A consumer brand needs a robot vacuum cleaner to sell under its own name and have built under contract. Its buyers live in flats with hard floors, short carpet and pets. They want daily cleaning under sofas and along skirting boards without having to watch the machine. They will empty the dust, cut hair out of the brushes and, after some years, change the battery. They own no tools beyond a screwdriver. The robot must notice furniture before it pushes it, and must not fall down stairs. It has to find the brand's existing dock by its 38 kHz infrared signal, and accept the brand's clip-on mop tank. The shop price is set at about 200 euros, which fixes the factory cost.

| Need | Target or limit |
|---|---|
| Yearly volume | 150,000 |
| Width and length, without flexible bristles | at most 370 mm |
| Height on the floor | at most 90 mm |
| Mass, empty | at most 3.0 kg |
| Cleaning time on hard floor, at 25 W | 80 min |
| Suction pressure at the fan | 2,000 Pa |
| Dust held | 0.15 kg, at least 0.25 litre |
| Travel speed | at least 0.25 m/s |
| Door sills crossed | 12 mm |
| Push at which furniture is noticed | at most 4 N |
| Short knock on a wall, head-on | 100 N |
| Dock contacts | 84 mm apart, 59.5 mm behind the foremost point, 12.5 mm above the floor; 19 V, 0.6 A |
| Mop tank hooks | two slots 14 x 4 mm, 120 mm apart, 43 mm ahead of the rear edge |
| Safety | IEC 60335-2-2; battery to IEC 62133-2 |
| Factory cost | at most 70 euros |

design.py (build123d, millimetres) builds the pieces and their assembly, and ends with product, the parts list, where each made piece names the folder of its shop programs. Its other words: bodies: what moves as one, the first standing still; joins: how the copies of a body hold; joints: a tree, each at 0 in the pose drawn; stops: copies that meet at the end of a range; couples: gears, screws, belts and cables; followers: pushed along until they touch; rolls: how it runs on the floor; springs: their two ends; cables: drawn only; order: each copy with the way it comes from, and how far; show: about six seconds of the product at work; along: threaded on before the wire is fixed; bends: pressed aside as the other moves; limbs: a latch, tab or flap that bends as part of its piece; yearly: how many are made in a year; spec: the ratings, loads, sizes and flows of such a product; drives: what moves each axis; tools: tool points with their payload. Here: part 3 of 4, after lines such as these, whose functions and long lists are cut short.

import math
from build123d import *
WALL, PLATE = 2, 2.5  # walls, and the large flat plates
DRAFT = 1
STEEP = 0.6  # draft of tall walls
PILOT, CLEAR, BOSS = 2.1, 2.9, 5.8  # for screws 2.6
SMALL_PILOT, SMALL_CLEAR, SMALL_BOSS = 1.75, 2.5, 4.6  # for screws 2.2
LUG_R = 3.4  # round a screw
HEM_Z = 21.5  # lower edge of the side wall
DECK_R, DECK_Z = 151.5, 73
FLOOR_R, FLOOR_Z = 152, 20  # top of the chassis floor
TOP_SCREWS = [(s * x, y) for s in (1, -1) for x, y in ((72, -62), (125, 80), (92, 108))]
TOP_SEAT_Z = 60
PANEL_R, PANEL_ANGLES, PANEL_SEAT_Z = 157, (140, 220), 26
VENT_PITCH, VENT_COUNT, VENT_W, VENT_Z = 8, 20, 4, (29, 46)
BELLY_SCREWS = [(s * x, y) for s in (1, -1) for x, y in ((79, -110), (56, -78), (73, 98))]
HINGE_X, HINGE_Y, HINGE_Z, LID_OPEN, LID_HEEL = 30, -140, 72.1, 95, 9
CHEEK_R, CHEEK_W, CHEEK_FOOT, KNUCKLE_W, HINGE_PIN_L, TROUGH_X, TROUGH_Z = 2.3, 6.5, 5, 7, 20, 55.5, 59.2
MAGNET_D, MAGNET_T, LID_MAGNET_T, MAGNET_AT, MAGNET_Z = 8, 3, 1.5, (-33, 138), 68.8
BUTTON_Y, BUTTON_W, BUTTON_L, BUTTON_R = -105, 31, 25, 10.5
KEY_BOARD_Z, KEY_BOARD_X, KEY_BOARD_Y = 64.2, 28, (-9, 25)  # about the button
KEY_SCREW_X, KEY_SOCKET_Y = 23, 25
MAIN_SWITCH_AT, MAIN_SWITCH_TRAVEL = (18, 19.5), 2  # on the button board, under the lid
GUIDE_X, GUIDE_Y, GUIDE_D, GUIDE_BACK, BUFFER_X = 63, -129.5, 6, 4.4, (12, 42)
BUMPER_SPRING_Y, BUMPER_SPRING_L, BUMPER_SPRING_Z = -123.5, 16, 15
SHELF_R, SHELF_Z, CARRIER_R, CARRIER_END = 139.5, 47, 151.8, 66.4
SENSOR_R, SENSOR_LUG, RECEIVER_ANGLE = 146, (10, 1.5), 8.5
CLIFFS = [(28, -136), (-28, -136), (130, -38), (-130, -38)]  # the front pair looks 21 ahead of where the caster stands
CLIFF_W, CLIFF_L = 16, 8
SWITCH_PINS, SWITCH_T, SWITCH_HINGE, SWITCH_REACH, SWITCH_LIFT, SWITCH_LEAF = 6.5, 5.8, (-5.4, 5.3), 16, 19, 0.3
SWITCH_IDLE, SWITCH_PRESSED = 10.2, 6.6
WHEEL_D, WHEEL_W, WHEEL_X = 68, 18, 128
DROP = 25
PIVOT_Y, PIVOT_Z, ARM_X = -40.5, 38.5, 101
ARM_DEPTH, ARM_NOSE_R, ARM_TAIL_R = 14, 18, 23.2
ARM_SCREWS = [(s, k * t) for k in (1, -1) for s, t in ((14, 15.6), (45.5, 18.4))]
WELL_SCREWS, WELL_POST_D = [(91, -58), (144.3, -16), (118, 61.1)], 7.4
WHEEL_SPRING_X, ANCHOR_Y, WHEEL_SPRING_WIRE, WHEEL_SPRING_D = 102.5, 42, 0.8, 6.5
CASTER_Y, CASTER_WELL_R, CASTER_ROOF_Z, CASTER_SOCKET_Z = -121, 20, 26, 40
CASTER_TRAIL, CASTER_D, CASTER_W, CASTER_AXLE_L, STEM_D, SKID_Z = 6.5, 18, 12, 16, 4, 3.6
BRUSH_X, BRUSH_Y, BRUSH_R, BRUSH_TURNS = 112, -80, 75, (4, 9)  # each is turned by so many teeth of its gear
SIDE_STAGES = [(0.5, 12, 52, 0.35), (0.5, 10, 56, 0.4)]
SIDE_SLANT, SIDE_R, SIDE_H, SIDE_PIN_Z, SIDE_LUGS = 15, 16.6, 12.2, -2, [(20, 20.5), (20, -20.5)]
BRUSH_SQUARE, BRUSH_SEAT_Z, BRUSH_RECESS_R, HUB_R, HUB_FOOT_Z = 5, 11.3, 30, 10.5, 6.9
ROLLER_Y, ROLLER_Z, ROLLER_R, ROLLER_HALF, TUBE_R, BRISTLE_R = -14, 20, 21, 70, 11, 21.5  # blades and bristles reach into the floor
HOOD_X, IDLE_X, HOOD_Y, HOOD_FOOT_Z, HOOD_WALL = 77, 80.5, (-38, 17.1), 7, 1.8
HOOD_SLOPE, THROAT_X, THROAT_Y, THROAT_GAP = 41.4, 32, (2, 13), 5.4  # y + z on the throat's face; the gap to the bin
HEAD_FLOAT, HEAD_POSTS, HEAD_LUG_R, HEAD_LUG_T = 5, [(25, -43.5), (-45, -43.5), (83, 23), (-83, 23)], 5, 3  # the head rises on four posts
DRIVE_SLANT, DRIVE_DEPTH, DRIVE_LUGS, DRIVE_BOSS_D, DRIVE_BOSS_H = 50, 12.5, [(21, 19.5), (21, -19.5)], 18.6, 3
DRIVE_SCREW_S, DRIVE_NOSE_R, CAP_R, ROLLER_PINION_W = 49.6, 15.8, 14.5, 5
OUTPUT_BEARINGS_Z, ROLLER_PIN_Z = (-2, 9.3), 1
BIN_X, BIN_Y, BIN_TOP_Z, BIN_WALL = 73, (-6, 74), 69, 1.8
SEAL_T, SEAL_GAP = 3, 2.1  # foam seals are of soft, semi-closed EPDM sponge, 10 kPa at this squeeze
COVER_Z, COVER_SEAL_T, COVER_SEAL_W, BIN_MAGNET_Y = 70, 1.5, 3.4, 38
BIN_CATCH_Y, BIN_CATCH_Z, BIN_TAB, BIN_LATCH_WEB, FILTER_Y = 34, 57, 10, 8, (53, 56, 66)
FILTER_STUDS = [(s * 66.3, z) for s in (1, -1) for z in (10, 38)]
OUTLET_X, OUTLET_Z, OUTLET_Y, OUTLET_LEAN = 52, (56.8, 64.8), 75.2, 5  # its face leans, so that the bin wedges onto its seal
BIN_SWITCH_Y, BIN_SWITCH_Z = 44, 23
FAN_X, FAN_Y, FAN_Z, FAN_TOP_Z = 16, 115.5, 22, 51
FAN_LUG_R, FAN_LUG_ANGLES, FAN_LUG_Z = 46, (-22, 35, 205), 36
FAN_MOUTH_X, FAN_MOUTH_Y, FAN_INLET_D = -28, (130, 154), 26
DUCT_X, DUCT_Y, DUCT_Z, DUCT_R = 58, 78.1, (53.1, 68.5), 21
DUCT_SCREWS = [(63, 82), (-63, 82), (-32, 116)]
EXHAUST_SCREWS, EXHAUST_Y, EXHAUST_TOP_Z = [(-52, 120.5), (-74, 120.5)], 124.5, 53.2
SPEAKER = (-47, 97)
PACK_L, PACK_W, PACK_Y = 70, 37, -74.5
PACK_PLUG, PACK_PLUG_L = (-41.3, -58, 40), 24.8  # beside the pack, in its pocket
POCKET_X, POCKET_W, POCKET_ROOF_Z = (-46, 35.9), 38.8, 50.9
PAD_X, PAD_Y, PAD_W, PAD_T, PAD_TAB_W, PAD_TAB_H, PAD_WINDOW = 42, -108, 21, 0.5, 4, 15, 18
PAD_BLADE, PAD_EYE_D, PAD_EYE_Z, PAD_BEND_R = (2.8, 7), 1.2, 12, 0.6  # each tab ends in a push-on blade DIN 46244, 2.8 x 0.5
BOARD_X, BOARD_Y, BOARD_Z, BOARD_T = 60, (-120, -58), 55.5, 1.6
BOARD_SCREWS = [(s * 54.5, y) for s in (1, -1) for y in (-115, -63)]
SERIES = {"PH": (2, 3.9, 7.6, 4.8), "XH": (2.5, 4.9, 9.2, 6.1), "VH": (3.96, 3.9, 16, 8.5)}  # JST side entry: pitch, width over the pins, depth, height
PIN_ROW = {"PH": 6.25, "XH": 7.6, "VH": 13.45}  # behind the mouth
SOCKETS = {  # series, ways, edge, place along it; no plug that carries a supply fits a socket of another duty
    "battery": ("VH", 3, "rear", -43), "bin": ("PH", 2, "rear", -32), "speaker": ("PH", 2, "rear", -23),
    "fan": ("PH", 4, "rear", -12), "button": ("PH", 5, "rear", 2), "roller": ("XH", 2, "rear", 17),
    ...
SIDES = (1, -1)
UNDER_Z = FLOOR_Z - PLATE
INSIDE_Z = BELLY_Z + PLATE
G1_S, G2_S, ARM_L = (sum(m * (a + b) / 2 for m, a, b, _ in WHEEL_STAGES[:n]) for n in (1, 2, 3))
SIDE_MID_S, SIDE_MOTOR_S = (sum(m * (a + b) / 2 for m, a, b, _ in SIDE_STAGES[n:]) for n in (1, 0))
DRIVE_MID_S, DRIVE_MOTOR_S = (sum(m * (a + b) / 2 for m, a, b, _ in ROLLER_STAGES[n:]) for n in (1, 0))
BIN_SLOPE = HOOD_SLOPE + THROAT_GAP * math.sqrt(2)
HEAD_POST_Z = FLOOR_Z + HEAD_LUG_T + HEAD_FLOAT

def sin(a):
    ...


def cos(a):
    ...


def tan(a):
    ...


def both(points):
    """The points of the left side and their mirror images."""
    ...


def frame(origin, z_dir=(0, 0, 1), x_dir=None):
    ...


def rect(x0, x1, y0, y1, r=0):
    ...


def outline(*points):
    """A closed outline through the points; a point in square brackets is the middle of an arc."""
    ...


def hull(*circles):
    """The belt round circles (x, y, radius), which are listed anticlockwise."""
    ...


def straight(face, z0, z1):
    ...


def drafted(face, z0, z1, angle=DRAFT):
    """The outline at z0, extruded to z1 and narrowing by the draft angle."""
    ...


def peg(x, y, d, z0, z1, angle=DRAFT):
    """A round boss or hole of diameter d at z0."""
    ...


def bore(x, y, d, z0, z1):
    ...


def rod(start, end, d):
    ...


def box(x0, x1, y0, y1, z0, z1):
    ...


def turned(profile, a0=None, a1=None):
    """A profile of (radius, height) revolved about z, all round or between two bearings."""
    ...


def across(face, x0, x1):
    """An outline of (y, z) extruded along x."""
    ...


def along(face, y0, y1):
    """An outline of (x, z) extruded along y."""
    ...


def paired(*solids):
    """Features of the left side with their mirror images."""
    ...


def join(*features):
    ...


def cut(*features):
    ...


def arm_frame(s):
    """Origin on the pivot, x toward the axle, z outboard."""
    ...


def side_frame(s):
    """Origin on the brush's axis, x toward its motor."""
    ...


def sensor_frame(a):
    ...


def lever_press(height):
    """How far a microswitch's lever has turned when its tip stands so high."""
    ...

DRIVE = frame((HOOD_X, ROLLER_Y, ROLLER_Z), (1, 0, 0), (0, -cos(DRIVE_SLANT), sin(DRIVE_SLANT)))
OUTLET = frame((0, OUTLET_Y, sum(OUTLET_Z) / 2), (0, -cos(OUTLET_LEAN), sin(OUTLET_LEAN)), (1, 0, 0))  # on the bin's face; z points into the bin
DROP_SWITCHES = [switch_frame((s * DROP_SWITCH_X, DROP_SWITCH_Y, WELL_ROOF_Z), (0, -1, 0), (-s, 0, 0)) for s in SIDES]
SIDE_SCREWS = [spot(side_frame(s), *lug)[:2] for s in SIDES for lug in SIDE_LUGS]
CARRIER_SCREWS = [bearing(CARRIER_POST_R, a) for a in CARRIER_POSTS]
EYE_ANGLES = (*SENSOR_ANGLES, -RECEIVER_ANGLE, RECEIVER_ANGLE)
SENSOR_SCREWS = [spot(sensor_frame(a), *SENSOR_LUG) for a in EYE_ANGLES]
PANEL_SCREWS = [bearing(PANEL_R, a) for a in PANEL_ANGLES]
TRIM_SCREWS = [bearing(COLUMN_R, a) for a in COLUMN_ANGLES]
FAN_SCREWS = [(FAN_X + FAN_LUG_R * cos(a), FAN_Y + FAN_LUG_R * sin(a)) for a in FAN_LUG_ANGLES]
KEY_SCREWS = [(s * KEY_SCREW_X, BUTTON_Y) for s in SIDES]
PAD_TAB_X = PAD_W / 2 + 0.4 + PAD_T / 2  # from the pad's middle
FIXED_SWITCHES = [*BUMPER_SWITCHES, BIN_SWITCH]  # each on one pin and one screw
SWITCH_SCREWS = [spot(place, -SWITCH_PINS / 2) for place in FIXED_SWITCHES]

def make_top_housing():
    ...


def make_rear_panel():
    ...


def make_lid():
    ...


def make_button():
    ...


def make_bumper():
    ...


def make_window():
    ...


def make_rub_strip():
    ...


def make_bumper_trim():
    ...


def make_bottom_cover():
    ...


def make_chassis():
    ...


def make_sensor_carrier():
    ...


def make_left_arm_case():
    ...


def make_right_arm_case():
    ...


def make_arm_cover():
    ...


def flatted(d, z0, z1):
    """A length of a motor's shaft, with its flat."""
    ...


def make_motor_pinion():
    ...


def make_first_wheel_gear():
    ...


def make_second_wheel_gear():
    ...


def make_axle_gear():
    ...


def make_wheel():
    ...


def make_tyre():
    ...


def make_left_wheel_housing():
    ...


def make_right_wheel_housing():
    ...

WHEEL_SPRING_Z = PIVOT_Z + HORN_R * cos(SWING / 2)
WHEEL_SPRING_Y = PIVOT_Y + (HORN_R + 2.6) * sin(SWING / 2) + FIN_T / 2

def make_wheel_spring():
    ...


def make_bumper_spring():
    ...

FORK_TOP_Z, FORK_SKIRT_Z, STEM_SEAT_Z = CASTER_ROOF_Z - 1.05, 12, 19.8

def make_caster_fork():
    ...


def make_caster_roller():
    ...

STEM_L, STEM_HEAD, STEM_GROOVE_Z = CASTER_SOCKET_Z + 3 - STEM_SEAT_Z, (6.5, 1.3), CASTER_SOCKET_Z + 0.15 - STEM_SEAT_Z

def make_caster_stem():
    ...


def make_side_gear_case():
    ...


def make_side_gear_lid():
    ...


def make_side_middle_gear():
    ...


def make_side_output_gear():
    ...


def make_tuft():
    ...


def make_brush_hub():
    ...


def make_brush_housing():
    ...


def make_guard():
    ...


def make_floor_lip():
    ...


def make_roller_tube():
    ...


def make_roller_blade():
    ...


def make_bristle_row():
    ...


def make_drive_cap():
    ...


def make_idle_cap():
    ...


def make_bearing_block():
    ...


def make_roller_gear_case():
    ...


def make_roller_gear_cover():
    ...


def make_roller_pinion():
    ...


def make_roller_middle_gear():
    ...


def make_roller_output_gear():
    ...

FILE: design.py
# Bin and air path


def bin_body(inset):
    """Its lower edges are bevelled, and more so where it meets the switch's lever."""
    (y0, y1), x, low = BIN_Y, BIN_X - inset, FLOOR_Z + inset
    slope, corner = BIN_SLOPE + inset * math.sqrt(2), 3.4 - 0.6 * inset
    ramp = along(outline((corner + 3.4 - x, low - 1), (-x - 1, low + corner + 3.4), (-x - 1, low - 1)), 0, 80) & drafted(rect(-80, 0, 10, BIN_SWITCH_Y + 4 + inset), low - 1, 40)
    return (drafted(rect(-x, x, y0 + inset, y1 - inset, 5 - inset), BIN_TOP_Z, low)
            & across(outline((slope - low, low), (80, low), (80, 70), (slope - 70, 70)), -80, 80)
            & along(outline((corner - x, low), (x - corner, low), (x + 4, low + corner + 4), (x + 4, 70), (-x - 4, 70), (-x - 4, low + corner + 4)), -30, 80)) - ramp


def outlet_y(z):
    """The leaning face round the bin's outlet, at that height."""
    return OUTLET_Y + (z - sum(OUTLET_Z) / 2) * tan(OUTLET_LEAN)


def bin_outlet():
    return along(rect(-OUTLET_X, OUTLET_X, *OUTLET_Z, 2), BIN_Y[1] - 4, DUCT_Y)


def make_bin():
    shift = THROAT_GAP / math.sqrt(2) - HEAD_FLOAT / 4  # its mouth faces the throat at half the head's float
    with BuildPart() as bin_:
        # Catches for the cover's latches, with ribs that locate them; the seat of the magnet that holds it down on its seal
        catch = [rect(BIN_X - 1, BIN_X + 1.2, BIN_CATCH_Y - 8, BIN_CATCH_Y + 8), *[rect(BIN_X - 1, BIN_X + 2.8, BIN_CATCH_Y + k * 7.2, BIN_CATCH_Y + k * 8.6) for k in SIDES]]
        join(bin_body(0), *paired(*[drafted(face, BIN_TOP_Z, BIN_CATCH_Z, 0.5) for face in catch]))
        # The leaning face round the outlet, with a ramp under it
        low = DUCT_Z[0] - 0.4
        face = outline((BIN_Y[1] - 1, low - 4), (outlet_y(low), low), (outlet_y(BIN_TOP_Z), BIN_TOP_Z), (BIN_Y[1] - 1, BIN_TOP_Z))
        join(across(face, -DUCT_X, DUCT_X) & drafted(rect(0.2 - DUCT_X, DUCT_X - 0.2, 60, 90), BIN_TOP_Z, FLOOR_Z))
        cut(bin_body(BIN_WALL))
        join(peg(0, BIN_MAGNET_Y, MAGNET_D + 3.2, FLOOR_Z + 1, FLOOR_Z + MAGNET_T + 1.8))
        cut(bore(0, BIN_MAGNET_Y, MAGNET_D + 0.1, FLOOR_Z, FLOOR_Z + MAGNET_T + 0.2))
        # Channels for the two filters, down the sides and across the floor
        for y in (FILTER_Y[0] - 0.95, FILTER_Y[2] + 0.95):
            rib = drafted(rect(64, BIN_X + 2, y - 0.85, y + 0.85), FLOOR_Z + 1, BIN_TOP_Z - 2.5, 0.5) & bin_body(BIN_WALL / 2)
            join(*paired(rib), box(-65, 65, y - 0.75, y + 0.75, FLOOR_Z + 1, FLOOR_Z + BIN_WALL + 2.5))
        cut(drafted(rect(-THROAT_X, THROAT_X, THROAT_Y[0] + shift, THROAT_Y[1] + shift, 2), 50, FLOOR_Z, STEEP), bin_outlet())
    return bin_.part


def grip_pockets(grow):
    return [drafted(rect(-22 - grow, 22 + grow, y - 9 - grow, y + 9 + grow, 6 + grow), COVER_Z + WALL, COVER_Z - 10 - grow, 3) for y in (9, 39)]


def cover_windows():
    """Over each latch's two barbs; the web between them carries the latch."""
    windows = [rect(BIN_X + 0.1, BIN_X + 1.45, BIN_CATCH_Y + k * BIN_LATCH_WEB / 2, BIN_CATCH_Y + k * 7.1) for k in SIDES]
    return paired(*[drafted(window, BIN_CATCH_Z - 0.05, COVER_Z + WALL + 1, -DRAFT) for window in windows])


def tab_zone():
    return drafted(rect(BIN_X - 2, BIN_X + BIN_TAB + 2, BIN_CATCH_Y - 7, BIN_CATCH_Y + 7), COVER_Z + WALL, BIN_CATCH_Z - 10, STEEP)


def make_bin_cover():
    (y0, y1), top, inset, z = BIN_Y, COVER_Z + WALL, COVER_SEAL_W + 0.9, BIN_CATCH_Z
    with BuildPart() as cover:
        join(straight(rect(-BIN_X, BIN_X, y0, y1, 5), COVER_Z, top), box(-BIN_X - 3, BIN_X + 3, BIN_CATCH_Y - 10, BIN_CATCH_Y + 10, COVER_Z, top))
        # Ribs across it and along its sides keep it flat on its seals
        join(*[drafted(rect(-62, 62, y - 0.7, y + 0.7), COVER_Z, COVER_Z - depth) for y, depth in ((y0 + inset, 6), (FILTER_Y[0] - 1.2, 8), (y1 - inset, 4))],
             *paired(drafted(rect(61.2, 62.8, y0 + inset - 0.7, FILTER_Y[0] - 0.5), COVER_Z, COVER_Z - 8)))
        # Each latch ends in a flared tab, which a finger lifts
        latch = [(0.3, COVER_Z + 1), (3, COVER_Z + 1), (3.15, z - 2), (BIN_TAB, z - 7.6), (BIN_TAB - 1.1, z - 9), (1.7, z - 3), (0.3, z - 0.6)]
        join(*paired(along(outline(*[(BIN_X + x, z) for x, z in latch]), y0, y1) & tab_zone()), *grip_pockets(1.7))
        under_web = rect(BIN_X + 0.1, BIN_X + 1.45, BIN_CATCH_Y - BIN_LATCH_WEB / 2, BIN_CATCH_Y + BIN_LATCH_WEB / 2)
        cut(*grip_pockets(0), *cover_windows(), *paired(drafted(under_web, COVER_Z, z - 4, -DRAFT)))
    return cover.part


def gasket(length, width, open_length, open_width, t=SEAL_T, r=2):
    with BuildPart() as seal:
        with BuildSketch():
            RectangleRounded(length, width, r)
            if open_length:
                RectangleRounded(open_length, open_width, 2, mode=Mode.SUBTRACT)
        extrude(amount=t)
    return seal.part


DUCT_SEAL = (2 * OUTLET_X + 10, DUCT_Z[1] - DUCT_Z[0], 2 * OUTLET_X, OUTLET_Z[1] - OUTLET_Z[0])
COVER_SEAL = (2 * BIN_X, BIN_Y[1] - BIN_Y[0], 2 * (BIN_X - COVER_SEAL_W), BIN_Y[1] - BIN_Y[0] - 2 * COVER_SEAL_W, COVER_SEAL_T, 5)
FLAP = (2 * THROAT_X + 5, 25, 0, 0, 1)
PACK_PAD = (60, 24, 0, 0, 2)
MUFFLER = (50, 28, 0, 0, 4)  # open-cell foam, which lines one wall and leaves the passage free
LIP_T, LIP_FLANGE, LIP_H = 0.9, 2.5, THROAT_GAP + 0.4
FAN_SEAL = (FAN_INLET_D + 12, FAN_INLET_D + 1)


def throat_outline(grow):
    half = (THROAT_Y[1] - THROAT_Y[0]) / math.sqrt(2) + grow
    return rect(-THROAT_X - grow, THROAT_X + grow, -half, half, 2 + grow)


def make_throat_seal():
    """A flared lip that follows the bin's face as the head rises; the suction presses it on."""
    with BuildPart() as seal:
        join(drafted(throat_outline(LIP_FLANGE), 0, LIP_H, -45))
        cut(drafted(throat_outline(LIP_FLANGE + LIP_T * (1 - math.sqrt(2))), LIP_T, LIP_H, -45), straight(throat_outline(0), 0, LIP_H))
    return seal.part


def make_duct_seal():
    return gasket(*DUCT_SEAL)


def make_cover_seal():
    return gasket(*COVER_SEAL)


def make_bin_flap():
    return gasket(*FLAP)


def make_pack_pad():
    return gasket(*PACK_PAD)


def make_exhaust_foam():
    return gasket(*MUFFLER)


def make_fan_seal():
    with BuildPart() as seal:
        Cylinder(FAN_SEAL[0] / 2, SEAL_T, align=(Align.CENTER, Align.CENTER, Align.MIN))
        Hole(FAN_SEAL[1] / 2)
    return seal.part


def duct_outline(grow=0):
    r = 3 + grow
    return hull((3 - DUCT_X, DUCT_Y + 3, r), (DUCT_X - 3, DUCT_Y + 3, r), (DUCT_X - 3, DUCT_Y + 12, r), (FAN_X, FAN_Y, DUCT_R + grow), (3 - DUCT_X, DUCT_Y + 12, r))


def grille():
    return [along(rect(x - 5.5, x + 5.5, *OUTLET_Z, 1), DUCT_Y - 3, DUCT_Y + 2.2) for x in (13 * (k - 3.5) for k in range(8))]


def make_inlet_duct():
    z0, z1 = DUCT_Z
    with BuildPart() as duct:
        join(drafted(duct_outline((z1 - z0) * tan(STEEP)), z0, z1, STEEP), *[straight(hull((x, y, LUG_R), (x + dx, y + dy, 4)), z0, z0 + WALL) for (x, y), (dx, dy) in zip(DUCT_SCREWS, ((-7, 0), (7, 0), (7, -9)))])
        # Its front leans as the bin's outlet does, and carries the seal
        low_y, top_y = (outlet_y(z) + SEAL_GAP / cos(OUTLET_LEAN) for z in DUCT_Z)
        join(across(outline((low_y, z0), (DUCT_Y + 3, z0), (DUCT_Y + 3, z1), (top_y, z1)), -DUCT_X, DUCT_X) & drafted(rect(0.5 - DUCT_X, DUCT_X - 0.5, 60, 90), z0, z1, STEEP))
        cut(drafted(duct_outline(-1.7), z1, z0 + 1.8, STEEP), bore(FAN_X, FAN_Y, FAN_SEAL[1], z0, z1), *grille(), *[bore(x, y, CLEAR, z0, z1) for x, y in DUCT_SCREWS])
    return duct.part


def make_duct_cover():
    with BuildPart() as cover:
        extrude(duct_outline(), 1.8)
        join(straight(duct_outline(-1.8), 0, -1) - straight(duct_outline(-2.9), 0, -1))  # locates it for ultrasonic welding; the bead that melts is left off
    return cover.part


def exhaust_outline(inset=0):
    x = FAN_MOUTH_X + 4
    return outline((x - inset, EXHAUST_Y + inset), (x - inset, 157 - inset), (-46, 152.2 - inset), (-84 + inset, 136 - inset * 0.7), (-84 + inset, EXHAUST_Y + inset))


def exhaust_notches():
    """Open below: over the fan's mouth, and toward the rear panel's vents."""
    return [drafted(rect(FAN_MOUTH_X + 1, FAN_MOUTH_X + 5, FAN_MOUTH_Y[0] - 0.6, FAN_MOUTH_Y[1] + 0.6), FLOOR_Z, FAN_TOP_Z + 0.2, STEEP),
            drafted(outline((-48, 147), (-48, 153), (-81, 139), (-81, 133)), FLOOR_Z, VENT_Z[1] + 2, STEEP)]


def make_exhaust_duct():
    with BuildPart() as duct:
        join(drafted(exhaust_outline(), FLOOR_Z, EXHAUST_TOP_Z, STEEP), *[straight(hull((x, y, LUG_R), (x, y + 2.4, 3.3)), FLOOR_Z, FLOOR_Z + WALL) for x, y in EXHAUST_SCREWS])
        cut(drafted(exhaust_outline(1.7), FLOOR_Z, EXHAUST_TOP_Z - 1.8, STEEP), *exhaust_notches(), *[bore(x, y, CLEAR, FLOOR_Z, FLOOR_Z + WALL) for x, y in EXHAUST_SCREWS])
    return duct.part


# Electrics


def make_charging_pad():
    half, t, r = PAD_W / 2 + 0.4, PAD_T, PAD_BEND_R
    with BuildPart() as pad:
        extrude(rect(-PAD_W / 2 + 0.6, PAD_W / 2 - 0.6, -PAD_W / 2, PAD_W / 2, 1), t)
        tab = outline((half - 2, 0), (half - r, 0), [half - r + (r + t) * sin(45), r + t - (r + t) * cos(45)], (half + t, r + t), (half + t, PAD_TAB_H), (half, PAD_TAB_H),
                      (half, r + t), [half - r + r * sin(45), r + t - r * cos(45)], (half - r, t), (half - 2, t))
        edges = [(PAD_TAB_W / 2, 0), (PAD_TAB_W / 2, PAD_TAB_H - PAD_BLADE[1] - 0.5), (PAD_BLADE[0] / 2, PAD_TAB_H - PAD_BLADE[1] + 0.1), (PAD_BLADE[0] / 2, PAD_TAB_H)]
        join(*paired(along(tab, -PAD_W, PAD_W) & across(outline(*edges, *[(-y, z) for y, z in edges[::-1]]), 0, PAD_W)))
        cut(rod((-PAD_W, 0, PAD_EYE_Z), (PAD_W, 0, PAD_EYE_Z), PAD_EYE_D))  # the receptacle's pip locks in this
    return pad.part


def make_main_board():
    with BuildPart() as board:
        extrude(rect(-BOARD_X, BOARD_X, *BOARD_Y, 2), BOARD_T)
        with Locations(*BOARD_SCREWS):
            Hole(CLEAR / 2)
        with Locations(*[(SOCKETS["battery"][3] + k * SERIES["VH"][0], BOARD_Y[1] - PIN_ROW["VH"]) for k in (-1, 0, 1)]):  # pins of a socket JST VH
            Hole(1.7 / 2)
    return board.part


def make_button_board():
    with BuildPart() as board:
        extrude(rect(-KEY_BOARD_X, KEY_BOARD_X, *KEY_BOARD_Y, 2), BOARD_T)
        with Locations(*[(s * KEY_SCREW_X, 0) for s in SIDES]):
            Hole(SMALL_CLEAR / 2)
        with Locations(*[(MAIN_SWITCH_AT[0] + s * 4.1, MAIN_SWITCH_AT[1]) for s in SIDES]):  # the legs of the slide switch's frame
            Hole(1.5 / 2)
    return board.part


# Bought parts


def screw(d, length, head_d, head_h, tip):
    with BuildPart() as part:
        with BuildSketch(Plane.XZ):
            add(outline((0, -length), (tip[0] / 2, -length), (d / 2, tip[1] - length), (d / 2, 0), (head_d / 2, 0), (head_d / 2, head_h * 0.55), (head_d / 3, head_h), (0, head_h)))
        revolve(axis=Axis.Z)
        with Locations((0, 0, head_h)):
            Box(head_d * 0.5, 0.6, head_h, mode=Mode.SUBTRACT)
            Box(0.6, head_d * 0.5, head_h, mode=Mode.SUBTRACT)
    return part.part


def make_tapping_screw(d, length):
    return screw(d, length, round(1.9 * d, 1), 0.83 * d, (0.2 * d, 0.8 * d))


def make_motor_screw():
    return screw(2.5, 5, 5, 2.1, (1.9, 0.3))


def make_pin(d, length):
    with BuildPart() as pin:
        Cylinder(d / 2, length, align=(Align.CENTER, Align.CENTER, Align.MIN))
        chamfer(pin.edges().filter_by(GeomType.CIRCLE), 0.2)
    return pin.part


def make_ring(inner, outer, height):
    with BuildPart() as ring:
        Cylinder(outer / 2, height, align=(Align.CENTER, Align.CENTER, Align.MIN))
        Hole(inner / 2)
    return ring.part


def make_e_clip():
    with BuildPart() as clip:
        join(make_ring(3.2, 7, 0.6))
        cut(straight(outline((0, -1.35), (1.2, -1.35), (4, -2), (4, 2), (1.2, 1.35), (0, 1.35)), 0, 1))
    return clip.part


def make_grommet():
    with BuildPart() as grommet:
        join(turned([(2.5, -1.8), (5.5, -1.8), (6, -1.3), (6, 0), (4, 0), (4, 1.5), (6, 1.5), (6, 2.8), (5.5, 3.3), (2.5, 3.3)]))
    return grommet.part


def make_can_motor(d, length, shaft_d, boss, screws, encoder=False):
    """Its face lies on z = 0, with two threads M2.5 on the y axis."""
    with BuildPart() as motor:
        Cylinder(d / 2, length - 3, align=(Align.CENTER, Align.CENTER, Align.MAX))
        fillet(motor.edges().group_by(Axis.Z)[-1], 0.9)
        join(bore(0, 0, d - 1, 3 - length, -length), bore(0, 0, boss[0], 0, boss[1]))
        if encoder:
            join(bore(0, 0, d - 4, -length, -length - 1.6), bore(0, 0, 14, -length - 1.6, -length - 5), box(-13.5, -8.5, -6, 6, -length - 5.5, -length - 1.6))
        else:
            join(bore(0, 0, 7, -length, -length - 2), *[box(-1.2, 1.2, k * d / 3 - 0.2, k * d / 3 + 0.2, -length - 3.5, -length) for k in SIDES])
        cut(bore(0, 0, shaft_d + 0.04, boss[1], -12), *[bore(0, k * screws, 2.5, 0, -5) for k in SIDES])
    return motor.part


def make_motor_shaft(d, length, shoulder):
    with BuildPart() as shaft:
        join(bore(0, 0, d, -11.9, shoulder), flatted(d, shoulder, length))
        chamfer(shaft.edges().group_by(Axis.Z)[-1], 0.2)
    return shaft.part


def make_fan():
    """A blower with its motor under the volute; the origin lies on the impeller's axis."""
    top, mouth, (y0, y1) = FAN_TOP_Z - FAN_Z, FAN_MOUTH_X - FAN_X, (y - FAN_Y for y in FAN_MOUTH_Y)
    lugs, lug_z = [(x - FAN_X, y - FAN_Y) for x, y in FAN_SCREWS], FAN_LUG_Z - FAN_Z
    with BuildPart() as fan:
        join(bore(2, 1.5, 74, 10, top), box(mouth, 2, y0, y1, 10, top), bore(0, 0, 38, 0, 10),
             *[straight(hull((x, y, 6.8), (0.7 * x, 0.7 * y, 7)), lug_z, lug_z + 1.5) for x, y in lugs])
        cut(bore(2, 1.5, 70.4, 11.8, top - 1.8), box(mouth, 2, y0 + 1.8, y1 - 1.9, 11.8, top - 1.8), bore(0, 0, 34.4, 2, 12), bore(0, 0, FAN_INLET_D, 12, top),
            *[bore(x, y, 8, lug_z, lug_z + 2) for x, y in lugs])
        join(bore(0, 0, 8, 1, 12), bore(0, 0, 24, 4.5, 10.5))  # bearing tube and stator
        cut(bore(0, 0, 3.04, 2, 12))
    return fan.part


def make_impeller():
    blade = outline((13, 0), [22.4, -5], (27, -12.5), (26.2, -13), [21.7, -5.7], (12.8, -1))
    with BuildPart() as impeller:
        join(turned([(0, 2.1), (1.5, 2.1), (1.5, 12.2), (12.5, 12.2), (12.5, 4), (15.5, 4), (15.5, 13), (30, 13), (30, 14.4), (10, 14.4), (3, 19), (0, 19)]),
             turned([(13.2, 26.6), (13.2, 24), (30, 20.4), (30, 21.6), (14.4, 25), (14.4, 26.6)]))
        below = turned([(10, 14), (30, 14), (30, 21), (10, 25.3)])
        join(*[(straight(blade, 14, 26) & below).rotate(Axis.Z, 40 * k) for k in range(9)])
    return impeller.part


def make_pack():
    with BuildPart() as pack:
        join(across(rect(-PACK_W / 2, PACK_W / 2, 0, PACK_W, 9), -PACK_L / 2, PACK_L / 2))
        fillet(pack.faces().filter_by(Axis.X).edges(), 1.5)
    return pack.part


FILTER_H = COVER_Z - FLOOR_Z - BIN_WALL - 0.1


def filter_outline(inset):
    """The bin's inside section, from its floor to its cover, less the inset."""
    top, corner = FILTER_H + 0.1 - inset, 1.5 - 0.45 * inset
    low_x, top_x = (BIN_X - BIN_WALL - inset - (FILTER_H - z) * tan(DRAFT) for z in (0, FILTER_H))
    half = [(low_x - corner, inset), (low_x, inset + corner), (top_x, top - 2.6 + 0.8 * inset), (top_x - 2.6 + 0.8 * inset, top)]
    return outline(*half, *[(-x, z) for x, z in half[::-1]])


def make_fine_filter():
    depth = FILTER_Y[2] - FILTER_Y[1]
    with BuildPart() as cartridge:
        join(along(filter_outline(SEAL_GAP), 0, depth) - box(-64, 64, 0, depth, 4, FILTER_H - 4))
        folds = [(-65 + 2.5 * k, 0.8 + (depth - 2.6) * (k % 2)) for k in range(53)]
        join(straight(outline(*folds, *[(x, y + 1) for x, y in folds[::-1]]), 3, FILTER_H - 3))
        cut(*[rod((x, 0, z), (x, 5, z), 2) for x, z in FILTER_STUDS])
    return cartridge.part


def make_filter_band():
    """The foam round the cartridge's edge, before it is squeezed."""
    with BuildPart() as band:
        join(along(filter_outline(SEAL_GAP - SEAL_T), 3, 7) - along(filter_outline(SEAL_GAP), 3, 7))
    return band.part


def make_mesh_filter():
    depth = FILTER_Y[1] - FILTER_Y[0]
    with BuildPart() as mesh:
        join(box(-68.5, 68.5, 0, depth, 0, FILTER_H))
        cut(*[box(x - 15, x + 15, 0.4, depth, 3, FILTER_H - 3) for x in (-49, -16.3, 16.3, 49)])
        join(*[rod((x, depth, z), (x, depth + 4, z), 2.08) for x, z in FILTER_STUDS])  # these press into the fine filter's frame, and its band holds both in the bin
    return mesh.part


def make_switch_case():
    half = SWITCH_T / 2
    with BuildPart() as case:
        join(box(-6.4, 6.4, -1.5, 5, -half, half))
        chamfer(case.edges().filter_by(Axis.Z), 0.4)
        join(*[box(x - 0.25, x + 0.25, -5, -1, -0.6, 0.6) for x in (-5.08, 0, 5.08)])
        cut(*[bore(k * SWITCH_PINS / 2, 0, 2, -half, half) for k in SIDES], box(-3.1, -0.25, 2.2, 5, -0.85, 0.85), bore(*SWITCH_HINGE, 1.3, -1.7, 1.7))
    return case.part

def make_switch_lever():
    """About its hinge, at rest."""
    with BuildPart() as lever:
        Cylinder(0.6, 3.2)
        join(box(0, SWITCH_REACH, -SWITCH_LEAF / 2, SWITCH_LEAF / 2, -1.6, 1.6).rotate(Axis.Z, SWITCH_LIFT), rod((3.9, -0.8, 0), (3.9, 1.15, 0), 1.6))
    return lever.part


def make_key_switch():
    with BuildPart() as switch:
        join(box(-3, 3, -3, 3, 0, 3.5), *[box(-4.5, 4.5, k * 2.25 - 0.35, k * 2.25 + 0.35, 0, 0.3) for k in SIDES])
        cut(bore(0, 0, 3.7, 2.45, 3.5))
    return switch.part


def make_key_plunger():
    with BuildPart() as plunger:
        join(bore(0, 0, 3.5, 2.7, 4.3))
        chamfer(plunger.edges().group_by(Axis.Z)[-1], 0.15)
    return plunger.part


def make_main_switch():
    with BuildPart() as switch:
        join(box(-4.3, 4.3, -2.2, 2.2, 0, 4.5), *[bore(k * 4.1, 0, 1.2, -BOARD_T - 1, 0.5) for k in SIDES])
        cut(box(-2, 2, -0.8, 0.8, 2, 4.5), box(-3.5, 3.5, -1.55, 1.55, 1.95, 3.95))
    return switch.part


def make_main_switch_knob():
    with BuildPart() as knob:
        join(box(-2, 2, -1.5, 1.5, 2, 3.9), box(-1, 1, -0.75, 0.75, 3.9, 7.5))
    return knob.part


def make_receptacle():
    """It stands on z = 0, over a blade 2.8 x 0.5, with the lead's crimp on top."""
    with BuildPart() as receptacle:
        join(box(-0.8, 0.8, -1.9, 1.9, 0, 7), bore(0, 0, 2.2, 7, 13))
        cut(box(0.04 - PAD_T / 2, PAD_T / 2 - 0.04, -PAD_BLADE[0] / 2, PAD_BLADE[0] / 2, 0, 6.4))  # its rolled sides spring on the blade
    return receptacle.part


def make_cliff_sensor():
    with BuildPart() as sensor:
        join(straight(rect(-CLIFF_W / 2, CLIFF_W / 2, -CLIFF_L / 2, CLIFF_L / 2, 0.5), 0, UNDER_Z - INSIDE_Z), straight(rect(-6.5, 6.5, -2.5, 2.5, 2.1), 0, -1.8))
        cut(*[bore(k * 3.4, 0, 3.4, -1.8, -1) for k in SIDES])
    return sensor.part


def make_eye(*lenses):
    """A sensor's case with its lug; the lenses look toward -y."""
    with BuildPart() as sensor:
        join(box(-7, 7, -3.5, 4.5, 0, 7), straight(hull((*SENSOR_LUG, 2.5), (5, SENSOR_LUG[1], 2.4)), 0, 1.5), *[rod((x, -3, 3.5), (x, -5.3, 3.5), 4.6) for x in lenses])
        cut(bore(*SENSOR_LUG, SMALL_CLEAR, 0, 2))
    return sensor.part


def make_pack_connector():
    """A mated pair, on edge; it reaches from y = 0 toward the front."""
    with BuildPart() as pair:
        join(box(-2.8, 3.4, -16.9, 0, -6.4, 6.4), box(-0.7, 3.4, -PACK_PLUG_L, -16.9, -4.8, 4.8), box(-3.5, -0.7, -22, -12, -1.7, 1.7))
    return pair.part


def make_speaker():
    with BuildPart() as speaker:
        join(turned([(0, 1.4), (5, 1.8), (12, 0.6), (12, 0), (14, 0), (14, 1.4), (11, 2.6), (6.75, 2.6), (6.75, 5), (0, 5)]))
    return speaker.part


def make_connector(series, ways):
    """A side-entry socket with its keyed plug in it; the mouth lies at y = 0 and faces -y."""
    pitch, extra, depth, height = SERIES[series]
    half = ((ways - 1) * pitch + extra) / 2
    with BuildPart() as connector:
        join(box(-half, half, 0, depth, 0, height), box(0.5 - half, half - 0.5, -2, 0, 0.5, height - 0.9), box(-half, half, -2, -1.3, 0.5, height - 0.3))
        cut(box(1.6 - half, half - 1.6, 0, depth / 2, height - 0.6, height), *[box(x - 0.65, x + 0.65, -2, -1.5, 1.3, height - 1.5) for x in ((k - (ways - 1) / 2) * pitch for k in range(ways))])
    return connector.part


# Where every copy sits

UP = Pos(0, 0, DROP)
FLIP = Rot(180, 0, 0)
ARMS = [UP * arm_frame(s) for s in SIDES]
WHEELS = [arm * Pos(ARM_L, 0, WHEEL_X - WHEEL_W / 2 - ARM_X) for arm in ARMS]
WHEEL_MOTORS = [arm * Pos(0, 0, ARM_DEPTH) * FLIP for arm in ARMS]
ENCODER_TURN = Rot(0, 0, 180)  # the plug lies toward the wheel, clear of the wall sensor
SIDE_CASES = [UP * side_frame(s) for s in SIDES]
SIDE_MOTORS = [case * Pos(SIDE_MOTOR_S, 0, SIDE_H + WALL) * FLIP for case in SIDE_CASES]
SIDE_OUTPUTS = [case * Rot(0, 0, turn * 360 / SIDE_STAGES[1][2]) for case, turn in zip(SIDE_CASES, BRUSH_TURNS)]
BRUSHES = [output * Pos(0, 0, -FLOOR_Z) for output in SIDE_OUTPUTS]
GEAR_BOX = UP * DRIVE
ROLLER_MOTOR = GEAR_BOX * Pos(DRIVE_MOTOR_S, 0, 0)
ROLLER = UP * Pos(0, ROLLER_Y, ROLLER_Z)
ROWS = ROLLER * Rot(0, 0, 180)  # the ends of each V lead and its point trails, so that it gathers the dirt toward the throat
IDLE_END = ROLLER * frame((-ROLLER_HALF, 0, 0), (-1, 0, 0), (0, 1, 0))
THROAT = UP * frame((0, sum(THROAT_Y) / 2, HOOD_SLOPE - sum(THROAT_Y) / 2), (0, 1, 1), (1, 0, 0))
FLAP_SEAT = THROAT * Pos(0, -HEAD_FLOAT / 2 / math.sqrt(2), THROAT_GAP + BIN_WALL)
DUCT_FACE = UP * OUTLET * Pos(0, 0, -SEAL_GAP)
LINING = UP * frame((-55, EXHAUST_Y + 1.7, FLOOR_Z), (0, cos(STEEP), -sin(STEEP)), (-1, 0, 0)) * Pos(0, MUFFLER[1] / 2 + 1.5, 0)
FAN = UP * Pos(FAN_X, FAN_Y, FAN_Z)
CASTER = UP * Pos(0, CASTER_Y, 0)
CASTER_AXLE = CASTER * frame((0, CASTER_TRAIL, CASTER_D / 2), (1, 0, 0))
KEY_BOARD = UP * Pos(0, BUTTON_Y, KEY_BOARD_Z)
KEY_SOCKET = KEY_BOARD * Pos(0, KEY_SOCKET_Y, BOARD_T) * Rot(0, 0, 180)
MAIN_SWITCH = KEY_BOARD * Pos(*MAIN_SWITCH_AT, BOARD_T)
RECEPTACLES = [UP * Pos(s * (PAD_X - PAD_TAB_X), PAD_Y, INSIDE_Z + PAD_TAB_H - 6.4) for s in SIDES]
SWITCHES = [UP * place for place in DROP_SWITCHES + FIXED_SWITCHES]
SWITCH_SET = [lever_press(height) for height in (SWITCH_PRESSED, SWITCH_PRESSED, SWITCH_IDLE, SWITCH_IDLE, SWITCH_PRESSED)]
EYES = [UP * sensor_frame(a) for a in EYE_ANGLES]
SENSORS, RECEIVERS = EYES[:-2], EYES[-2:]
WHEEL_SPRINGS = [UP * frame((s * WHEEL_SPRING_X, WHEEL_SPRING_Y, WHEEL_SPRING_Z), (0, 1, 0)) for s in SIDES]
BUMPER_SPRINGS = [UP * frame((s * GUIDE_X, BUMPER_SPRING_Y, BUMPER_SPRING_Z), (0, 1, 0)) for s in SIDES]
MOTOR_500, MOTOR_385 = (32, 19.5, 2, (6.5, 1.5), 8.5), (27.7, 37.8, 2.3, (10, 2), 8)  # can, length, shaft, boss, screws
PINION_Z = (3.4, 2.4)  # where their flats begin


def socket_place(name):
    _, _, edge, place = SOCKETS[name]
    x, y, turn = {"front": (place, BOARD_Y[0], 0), "left": (BOARD_X, place, 90), "rear": (place, BOARD_Y[1], 180), "right": (-BOARD_X, place, 270)}[edge]
    return UP * Pos(x, y, BOARD_Z + BOARD_T) * Rot(0, 0, turn)


def sockets(series, ways):
    return [socket_place(name) for name, kind in SOCKETS.items() if kind[:2] == (series, ways)]


def downward(points, z):
    return [UP * Pos(x, y, z) for x, y in points]


def upward(points, z):
    return [place * FLIP for place in downward(points, z)]


if __name__ == "__main__":
    screw_6, screw_8, small_8, screw_10 = make_tapping_screw(2.2, 6), make_tapping_screw(2.6, 8), make_tapping_screw(2.2, 8), make_tapping_screw(2.6, 10)
    long_screw, switch_screw, motor_screw = make_tapping_screw(2.6, 20), make_tapping_screw(1.7, 10), make_motor_screw()
    arm_cover, pinion, first_gear, second_gear, axle_gear = make_arm_cover(), make_motor_pinion(), make_first_wheel_gear(), make_second_wheel_gear(), make_axle_gear()
    wheel, tyre, wheel_spring, bumper_spring = make_wheel(), make_tyre(), make_wheel_spring(), make_bumper_spring()
    wheel_motor, side_motor, motor_shaft = make_can_motor(*MOTOR_500, True), make_can_motor(*MOTOR_500), make_motor_shaft(2, 10, PINION_Z[0])
    side_case, side_lid, middle_gear, output_gear = make_side_gear_case(), make_side_gear_lid(), make_side_middle_gear(), make_side_output_gear()
    hub, tuft, blade, bristles, pad = make_brush_hub(), make_tuft(), make_roller_blade(), make_bristle_row(), make_charging_pad()
    first_pin, second_pin, hinge_pin = make_pin(2, 16), make_pin(3, 18), make_pin(2, HINGE_PIN_L)
    inner_685, outer_685, receptacle = make_ring(5, 6.9, 5), make_ring(6.9, 11, 5), make_receptacle()
    inner_688, outer_688, grommet, washer, magnet = make_ring(8, 10.6, 5), make_ring(10.6, 16, 5), make_grommet(), make_ring(3.2, 9, 0.8), make_pin(MAGNET_D, MAGNET_T)
    switch_case, switch_lever, cliff_sensor, obstacle_sensor, receiver = make_switch_case(), make_switch_lever(), make_cliff_sensor(), make_eye(-3.5, 3.5), make_eye(0)
    ph2, ph3, ph5, ph6, xh2 = *(make_connector("PH", ways) for ways in (2, 3, 5, 6)), make_connector("XH", 2)
    assembly = Compound(children=[
        UP * make_chassis(),  # Chassis-1
        UP * make_top_housing(),  # Top housing-1
        UP * make_rear_panel(),  # Rear panel-1
        UP * make_bottom_cover(),  # Bottom cover-1
        UP * make_lid(),  # Lid-1
        *[UP * frame((s * (HINGE_X - HINGE_PIN_L / 2), HINGE_Y, HINGE_Z), (s, 0, 0)) * hinge_pin for s in SIDES],  # Hinge pin
        *[UP * Pos(*place) * magnet for place in ((*MAGNET_AT, MAGNET_Z), (0, BIN_MAGNET_Y, FLOOR_Z - MAGNET_T - 0.2), (0, BIN_MAGNET_Y, FLOOR_Z + 0.2))],  # Magnet
        UP * Pos(*MAGNET_AT, DECK_Z) * make_pin(MAGNET_D, LID_MAGNET_T),  # Lid magnet-1
        UP * Pos(0, BUTTON_Y, 0) * make_button(),  # Button-1
        UP * make_bumper(),  # Bumper-1
        UP * make_window(),  # Window-1
        UP * make_rub_strip(),  # Rub strip-1
        UP * make_bumper_trim(),  # Bumper trim-1
        *[place * bumper_spring for place in BUMPER_SPRINGS],  # Bumper spring
        UP * make_sensor_carrier(),  # Sensor carrier-1
        ARMS[0] * make_left_arm_case(),  # Left arm case-1
        ARMS[1] * make_right_arm_case(),  # Right arm case-1
        *[arm * arm_cover for arm in ARMS],  # Arm cover
        *[place * ENCODER_TURN * wheel_motor for place in WHEEL_MOTORS],  # Wheel motor
        *[place * motor_shaft for place in WHEEL_MOTORS],  # Wheel motor shaft
        *[place * Pos(0, 0, PINION_Z[0]) * pinion for place in WHEEL_MOTORS + SIDE_MOTORS],  # Motor pinion
        *[arm * Pos(G1_S, 0, 0) * first_gear for arm in ARMS],  # First wheel gear
        *[arm * Pos(G2_S, 0, 0) * second_gear for arm in ARMS],  # Second wheel gear
        *[arm * Pos(ARM_L, 0, 0) * axle_gear for arm in ARMS],  # Axle gear
        *[arm * Pos(G1_S, 0, -2.1) * first_pin for arm in ARMS],  # First gear pin
        *[arm * Pos(G2_S, 0, -2.1) * second_pin for arm in ARMS],  # Second gear pin
        *[arm * Pos(ARM_L, 0, ARM_DEPTH - WALL) * inner_688 for arm in ARMS],  # Axle bearing inner
        *[arm * Pos(ARM_L, 0, ARM_DEPTH - WALL) * outer_688 for arm in ARMS],  # Axle bearing outer
        *[place * wheel for place in WHEELS],  # Wheel
        *[place * tyre for place in WHEELS],  # Tyre
        UP * make_left_wheel_housing(),  # Left wheel housing-1
        UP * make_right_wheel_housing(),  # Right wheel housing-1
        *[place * wheel_spring for place in WHEEL_SPRINGS],  # Wheel spring
        CASTER * make_caster_fork(),  # Caster fork-1
        CASTER * Pos(0, 0, STEM_SEAT_Z) * make_caster_stem(),  # Caster stem-1
        CASTER * Pos(0, 0, STEM_SEAT_Z + STEM_GROOVE_Z + 0.02) * make_e_clip(),  # Stem clip-1
        CASTER_AXLE * make_caster_roller(),  # Caster roller-1
        CASTER_AXLE * Pos(0, 0, -CASTER_AXLE_L / 2) * first_pin,  # Caster axle-1
        *[case * side_case for case in SIDE_CASES],  # Side gear case
        *[case * Pos(0, 0, SIDE_H) * side_lid for case in SIDE_CASES],  # Side gear lid
        *[place * side_motor for place in SIDE_MOTORS],  # Side motor
        *[place * motor_shaft for place in SIDE_MOTORS],  # Side motor shaft
        *[case * Pos(SIDE_MID_S, 0, SIDE_PIN_Z) * first_pin for case in SIDE_CASES],  # Side gear pin
        *[case * Pos(SIDE_MID_S, 0, 0) * middle_gear for case in SIDE_CASES],  # Side middle gear
        *[place * output_gear for place in SIDE_OUTPUTS],  # Side output gear
        *[place * hub for place in BRUSHES],  # Brush hub
        *[place * Rot(0, 0, 120 * k) * tuft for place in BRUSHES for k in range(3)],  # Bristle tuft
        UP * make_brush_housing(),  # Brush housing-1
        UP * make_guard(),  # Guard-1
        UP * Pos(0, ROLLER_Y + 19.3, HOOD_FOOT_Z - WALL) * make_floor_lip(),  # Floor lip-1
        ROWS * make_roller_tube(),  # Roller tube-1
        *[ROWS * Rot(a, 0, 0) * bristles for a in (0, 180)],  # Bristle row
        *[ROWS * Rot(a, 0, 0) * blade for a in (270, 90)],  # Roller blade
        GEAR_BOX * Pos(0, 0, ROLLER_HALF - HOOD_X) * make_drive_cap(),  # Drive cap-1
        IDLE_END * make_idle_cap(),  # Idle cap-1
        IDLE_END * Pos(0, 0, 3) * inner_685,  # Roller bearing inner-1
        IDLE_END * Pos(0, 0, 3) * outer_685,  # Roller bearing outer-1
        IDLE_END * Pos(0, 0, 3) * make_bearing_block(),  # Bearing block-1
        GEAR_BOX * make_roller_gear_case(),  # Roller gear case-1
        GEAR_BOX * Pos(0, 0, DRIVE_DEPTH) * make_roller_gear_cover(),  # Roller gear cover-1
        ROLLER_MOTOR * make_can_motor(*MOTOR_385),  # Roller motor-1
        ROLLER_MOTOR * make_motor_shaft(2.3, 12, PINION_Z[1]),  # Roller motor shaft-1
        ROLLER_MOTOR * Pos(0, 0, PINION_Z[1]) * make_roller_pinion(),  # Roller pinion-1
        GEAR_BOX * Pos(DRIVE_MID_S, 0, ROLLER_PIN_Z) * make_pin(3, 14),  # Roller gear pin-1
        GEAR_BOX * Pos(DRIVE_MID_S, 0, 0) * make_roller_middle_gear(),  # Roller middle gear-1
        GEAR_BOX * make_roller_output_gear(),  # Roller output gear-1
        GEAR_BOX * Pos(0, 0, OUTPUT_BEARINGS_Z[0]) * make_ring(10, 11.8, 4),  # Drive bearing inner-1
        GEAR_BOX * Pos(0, 0, OUTPUT_BEARINGS_Z[0]) * make_ring(11.8, 15, 4),  # Drive bearing outer-1
        GEAR_BOX * Pos(0, 0, OUTPUT_BEARINGS_Z[1]) * inner_685,  # Roller bearing inner-2
        GEAR_BOX * Pos(0, 0, OUTPUT_BEARINGS_Z[1]) * outer_685,  # Roller bearing outer-2
        *[place * washer for place in downward(HEAD_POSTS, HEAD_POST_Z)],  # Head washer
        THROAT * make_throat_seal(),  # Throat seal-1
        UP * make_bin(),  # Bin-1
        UP * make_bin_cover(),  # Bin cover-1
        UP * Pos(0, sum(BIN_Y) / 2, COVER_Z - COVER_SEAL_T) * make_cover_seal(),  # Cover seal-1
        FLAP_SEAT * make_bin_flap(),  # Bin flap-1
        UP * Pos(0, FILTER_Y[0], FLOOR_Z + BIN_WALL) * make_mesh_filter(),  # Mesh filter-1
        UP * Pos(0, FILTER_Y[1], FLOOR_Z + BIN_WALL) * make_fine_filter(),  # Fine filter-1
        UP * Pos(0, FILTER_Y[1], FLOOR_Z + BIN_WALL) * make_filter_band(),  # Filter band-1
        DUCT_FACE * make_duct_seal(),  # Duct seal-1
        UP * make_inlet_duct(),  # Inlet duct-1
        UP * Pos(0, 0, DUCT_Z[1]) * make_duct_cover(),  # Duct cover-1
        FAN * Pos(0, 0, FAN_TOP_Z - FAN_Z) * make_fan_seal(),  # Fan seal-1
        FAN * make_fan(),  # Fan-1
        FAN * make_impeller(),  # Impeller-1
        *[place * grommet for place in downward(FAN_SCREWS, FAN_LUG_Z)],  # Grommet
        *[place * washer for place in downward(FAN_SCREWS, FAN_LUG_Z + 3)],  # Fan washer
        UP * make_exhaust_duct(),  # Exhaust duct-1
        LINING * make_exhaust_foam(),  # Exhaust foam-1
        UP * Pos(0, PACK_Y, INSIDE_Z) * make_pack(),  # Battery pack-1
        UP * Pos(*PACK_PLUG) * make_pack_connector(),  # Pack connector-1
        UP * Pos(0, PACK_Y, POCKET_ROOF_Z - PACK_PAD[4]) * make_pack_pad(),  # Pack pad-1
        *[UP * Pos(s * PAD_X, PAD_Y, INSIDE_Z) * pad for s in SIDES],  # Charging pad
        *[place * receptacle for place in RECEPTACLES],  # Receptacle
        UP * Pos(0, 0, BOARD_Z) * make_main_board(),  # Main board-1
        KEY_BOARD * make_button_board(),  # Button board-1
        KEY_BOARD * Pos(0, 0, BOARD_T) * make_key_switch(),  # Key switch-1
        KEY_BOARD * Pos(0, 0, BOARD_T) * make_key_plunger(),  # Key plunger-1
        MAIN_SWITCH * make_main_switch(),  # Main switch-1
        MAIN_SWITCH * Pos(-MAIN_SWITCH_TRAVEL / 2, 0, 0) * make_main_switch_knob(),  # Main switch knob-1
        *[place * ph2 for place in sockets("PH", 2)],  # Connector PH2
        *[place * ph3 for place in sockets("PH", 3)],  # Connector PH3
        socket_place("fan") * make_connector("PH", 4),  # Connector PH4-1
        *[place * ph5 for place in (socket_place("button"), KEY_SOCKET)],  # Connector PH5
        *[place * ph6 for place in sockets("PH", 6)],  # Connector PH6
        socket_place("right sensors") * make_connector("PH", 12),  # Connector PH12-1
        socket_place("left sensors") * make_connector("PH", 15),  # Connector PH15-1
        *[place * xh2 for place in sockets("XH", 2)],  # Connector XH2
        socket_place("dock") * make_connector("XH", 3),  # Connector XH3-1
        socket_place("battery") * make_connector("VH", 3),  # Connector VH3-1
        *[place * switch_case for place in SWITCHES],  # Microswitch
        *[place * Pos(*SWITCH_HINGE) * Rot(0, 0, -set_to) * switch_lever for place, set_to in zip(SWITCHES, SWITCH_SET)],  # Switch lever
        *[place * cliff_sensor for place in downward(CLIFFS, INSIDE_Z)],  # Cliff sensor
        *[place * obstacle_sensor for place in SENSORS],  # Obstacle sensor
        *[place * receiver for place in RECEIVERS],  # Dock receiver
        UP * Pos(*SPEAKER, FLOOR_Z + 1) * make_speaker(),  # Speaker-1
        *[place * Pos(0, k * MOTOR_500[4], WALL) * motor_screw for place in WHEEL_MOTORS + SIDE_MOTORS for k in SIDES],  # Motor screw
        *[ROLLER_MOTOR * Pos(0, k * MOTOR_385[4], WALL) * motor_screw for k in SIDES],  # Roller motor screw
        *[arm * Pos(s, t, -WALL) * FLIP * small_8 for arm in ARMS for s, t in ARM_SCREWS],  # Arm screw
        *[place * Pos(0, 0, 11) * screw_8 for place in WHEELS],  # Wheel screw
        *[place * screw_8 for place in downward(both(WELL_SCREWS), PIVOT_Z + WALL)],  # Housing screw
        *[place * screw_10 for place in downward(SIDE_SCREWS, FLOOR_Z + SIDE_H + WALL)],  # Side drive screw
        *[place * Pos(0, 0, BRUSH_SEAT_Z - 1.8) * FLIP * small_8 for place in BRUSHES],  # Brush screw
        *[GEAR_BOX * Pos(s, t, DRIVE_DEPTH + 1.8) * long_screw for s, t in DRIVE_LUGS],  # Gear case screw
        GEAR_BOX * Pos(DRIVE_SCREW_S, 0, DRIVE_DEPTH + 1.8) * screw_8,  # Gear cover screw-1
        *[place * screw_8 for place in downward(HEAD_POSTS, HEAD_POST_Z + 0.8)],  # Head screw
        *[place * screw_8 for place in downward(FAN_SCREWS, FAN_LUG_Z + 3.8)],  # Fan screw
        *[place * screw_8 for place in downward(DUCT_SCREWS, DUCT_Z[0] + WALL) + downward(EXHAUST_SCREWS, FLOOR_Z + WALL)],  # Duct screw
        *[place * screw_8 for place in downward(CARRIER_SCREWS, SHELF_Z)],  # Carrier screw
        *[UP * Pos(x, y, z + 1.5) * screw_6 for x, y, z in SENSOR_SCREWS],  # Sensor screw
        *[UP * Pos(x, y, z + SWITCH_T / 2) * switch_screw for x, y, z in SWITCH_SCREWS],  # Switch screw
        *[place * screw_8 for place in downward(BOARD_SCREWS, BOARD_Z + BOARD_T)],  # Board screw
        *[place * screw_6 for place in upward(KEY_SCREWS, KEY_BOARD_Z)],  # Button board screw
        *[place * screw_10 for place in upward(TOP_SCREWS, TOP_SEAT_Z - WALL)],  # Top screw
        *[place * screw_8 for place in upward(PANEL_SCREWS, PANEL_SEAT_Z - WALL)],  # Panel screw
        *[place * small_8 for place in upward(TRIM_SCREWS, HEM_Z - 1.6)],  # Trim screw
        *[place * screw_8 for place in upward(BELLY_SCREWS, UNDER_Z - WALL)],  # Bottom screw
    ])


# The product

X, Y, Z, FRONT, BELOW, RIGHT = [1, 0, 0], [0, 1, 0], [0, 0, 1], [0, -1, 0], [0, 0, -1], [-1, 0, 0]
HANDS = list(zip((1, 2), ("left", "right"), SIDES))  # copy number, name, sign of x
WHITE, GREY, BLACK, IVORY = "#f1f0ed plastic", "#d4d3d0 plastic", "#1c1c1e plastic", "#ece6d4 plastic"
MADE = [  # material, finish, pieces
    ("ABS", WHITE, ["Top housing", "Rear panel", "Lid", "Button", "Bumper", "Bumper trim", "Chassis", "Bottom cover"]),
    ("PC", "#2a0c10 plastic", ["Window"]),
    ("rubber EPDM", "#d4d3d0 rubber", ["Rub strip", "Floor lip"]),
    ("ABS", BLACK, ["Sensor carrier", "Wheel", "Left wheel housing", "Right wheel housing", "Brush housing", "Guard", "Roller tube",
                    "Drive cap", "Idle cap", "Bearing block", "Inlet duct", "Duct cover", "Exhaust duct"]),
    ("PA6-GF30", BLACK, ["Left arm case", "Right arm case", "Arm cover", "Side gear case", "Side gear lid", "Roller gear case", "Roller gear cover"]),
    ("acetal (POM)", IVORY, ["Motor pinion", "Roller pinion", "Second wheel gear", "Side output gear", "Roller output gear"]),
    ("PA6", IVORY, ["First wheel gear", "Axle gear", "Side middle gear", "Roller middle gear", "Caster roller"]),
    ("acetal (POM)", BLACK, ["Caster fork"]),
    ("TPE", "black rubber", ["Tyre"]),
    ("PP", WHITE, ["Brush hub"]),
    ("rubber EPDM", "#55575c rubber", ["Roller blade", "Bin flap", "Throat seal"]),
    ("PC", "clear", ["Bin", "Bin cover"]),
    ("foam", "black rubber", ["Duct seal", "Cover seal", "Fan seal", "Pack pad"]),
    ("foam", "#55575c rubber", ["Exhaust foam"]),  # open-cell polyurethane
    ("spring steel", "zinc steel", ["Wheel spring", "Bumper spring"]),
    ("cold-heading steel C10C", "zinc steel", ["Caster stem"]),
    ("brass C260", "nickel", ["Charging pad"]),
    ("FR4", "green plastic", ["Main board", "Button board"]),
]
STANDARD = {  # tapping screws grip in the threads that they form; flats and squares, not screws, drive the wheels and brushes
    "TAPPING 2.6x8": ["Wheel screw", "Housing screw", "Gear cover screw", "Head screw", "Fan screw", "Duct screw", "Carrier screw", "Board screw", "Panel screw", "Bottom screw"],
    "TAPPING 2.6x10": ["Side drive screw", "Top screw"], "TAPPING 2.6x20": ["Gear case screw"],
    "TAPPING 2.2x8": ["Arm screw", "Brush screw", "Trim screw"], "TAPPING 2.2x6": ["Sensor screw", "Button board screw"], "TAPPING 1.7x10": ["Switch screw"],
    "ISO7045 M2.5x5": ["Motor screw", "Roller motor screw"],  # with a locking patch
    "DIN6799 3.2": ["Stem clip"], "MAGNET 8x3": ["Magnet"], "MAGNET 8x1.5": ["Lid magnet"],
    "ISO2338 2x16": ["First gear pin", "Side gear pin", "Caster axle"], "ISO2338 3x14": ["Roller gear pin"], "ISO2338 3x18": ["Second gear pin"],
    "BEARING 688": ["Axle bearing inner", "Axle bearing outer"], "BEARING 685": ["Roller bearing inner", "Roller bearing outer"],
}
UNITS = [  # as sold; then each part with its material, finish and grams
    ("brushed DC motor 500, 12 V, 5200 rpm, D-shaft, with Hall encoder", ("Wheel motor", "steel", "zinc steel", 54), ("Wheel motor shaft", "steel", "steel", 0.5)),
    ("brushed DC motor 500, 12 V, 4200 rpm, D-shaft", ("Side motor", "steel", "zinc steel", 45), ("Side motor shaft", "steel", "steel", 0.5)),
    ("brushed DC motor RS-385, 12 V, 9500 rpm, D-shaft", ("Roller motor", "steel", "zinc steel", 75), ("Roller motor shaft", "steel", "steel", 0.8)),
    ("brushless vacuum motor 14.4 V 18 W, 2000 Pa, with impeller, volute and driver", ("Fan", "PBT-GF30", BLACK, 118), ("Impeller", "PBT-GF30", GREY, 32)),
    ("microswitch 12.8 x 6.5 x 5.8, 1 A, with a long leaf lever", ("Microswitch", "PBT-GF30", BLACK, 0.7), ("Switch lever", "stainless steel 304", "steel", 0.1)),
    ("tactile switch 6 x 6 x 4.3, SMD, 1.6 N", ("Key switch", "PBT-GF30", BLACK, 0.2), ("Key plunger", "PBT-GF30", BLACK, 0.05)),
    ("slide switch SS12D07, 8.6 x 4.4, 50 V 0.3 A", ("Main switch", "steel", "zinc steel", 0.5), ("Main switch knob", "PBT-GF30", BLACK, 0.05)),
    ("lithium-ion battery pack 14.4 V 2600 mAh, 4 x 18650, with protection board and thermistor", ("Battery pack", "PVC", "blue plastic", 195)),
    ("loudspeaker 28 mm, 8 ohm, 0.5 W", ("Speaker", "steel", BLACK, 6)),
    ("infrared reflective cliff sensor module 3.3 V", ("Cliff sensor", "PC", BLACK, 1.5)),
    ("infrared proximity sensor module 3.3 V", ("Obstacle sensor", "PC", BLACK, 1.5)),
    ("infrared receiver module 38 kHz, 3.3 V", ("Dock receiver", "PC", BLACK, 1.2)),
    ("pleated filter E11, 138 x 44 x 10, with a foam band round its edge", ("Fine filter", "PP", "white plastic", 16), ("Filter band", "foam", "black rubber", 0.3)),
    ("Molex Micro-Fit 3.0 connector pair, 3 ways, wire to wire, 5 A", ("Pack connector", "PA6", BLACK, 2)),
    ("mesh pre-filter 137 x 48 x 3, with four studs for its cartridge", ("Mesh filter", "PP", GREY, 7)),
    ("tuft of nylon bristles, 0.15 mm", ("Bristle tuft", "PA6", WHITE, 0.4)),
    ("strip brush of nylon bristles, 140 x 13", ("Bristle row", "PA6", "#2f62b5 plastic", 3)),
    ("anti-vibration grommet 12 x 5, groove 8 x 1.5", ("Grommet", "rubber", "black rubber", 0.5)),
    ("hinge pin 2 x 20, knurled in its middle", ("Hinge pin", "steel", "zinc steel", 0.5)),
    ("sealed ball bearing 6700-2RS, 10 x 15 x 4", ("Drive bearing inner", "steel", "steel", 0.6), ("Drive bearing outer", "steel", "steel", 0.9)),
    ("push-on receptacle 2.8 x 0.5, DIN 46247, with a locking pip", ("Receptacle", "brass C260", "tin", 0.25)),
    ("large washer ISO 7093 M3, 9 x 0.8", ("Fan washer", "steel", "zinc steel", 0.35)),
    ("washer DIN 9021, 3.2 x 9 x 0.8", ("Head washer", "steel", "zinc steel", 0.35)),
    *[(f"JST {series} connector, {ways} ways, side entry, with its plug", (f"Connector {series}{ways}", "PA6", IVORY, round(0.15 * ways, 2)))
      for series, ways in sorted({kind[:2] for kind in SOCKETS.values()})],
]
PIECES = {name: {"folder": name.lower().replace(" ", "_"), "material": material, "finish": finish} for material, finish, names in MADE for name in names}
PIECES |= {name: {"bought": sold_as} for sold_as, names in STANDARD.items() for name in names}
PIECES |= {name: {"bought": sold_as, "material": material, "finish": finish, "grams": grams} for sold_as, *parts in UNITS for name, material, finish, grams in parts}
for name, motor in (("Wheel motor", MOTOR_500), ("Side motor", MOTOR_500), ("Roller motor", MOTOR_385)):
    PIECES[name]["threads"] = [{"male": False, "d": 2.5, "pitch": 0.45, "from": [0, k * motor[4], 0], "to": [0, k * motor[4], -3]} for k in SIDES]
for name in ("Bristle tuft", "Bristle row"):
    PIECES[name]["flexible"] = True
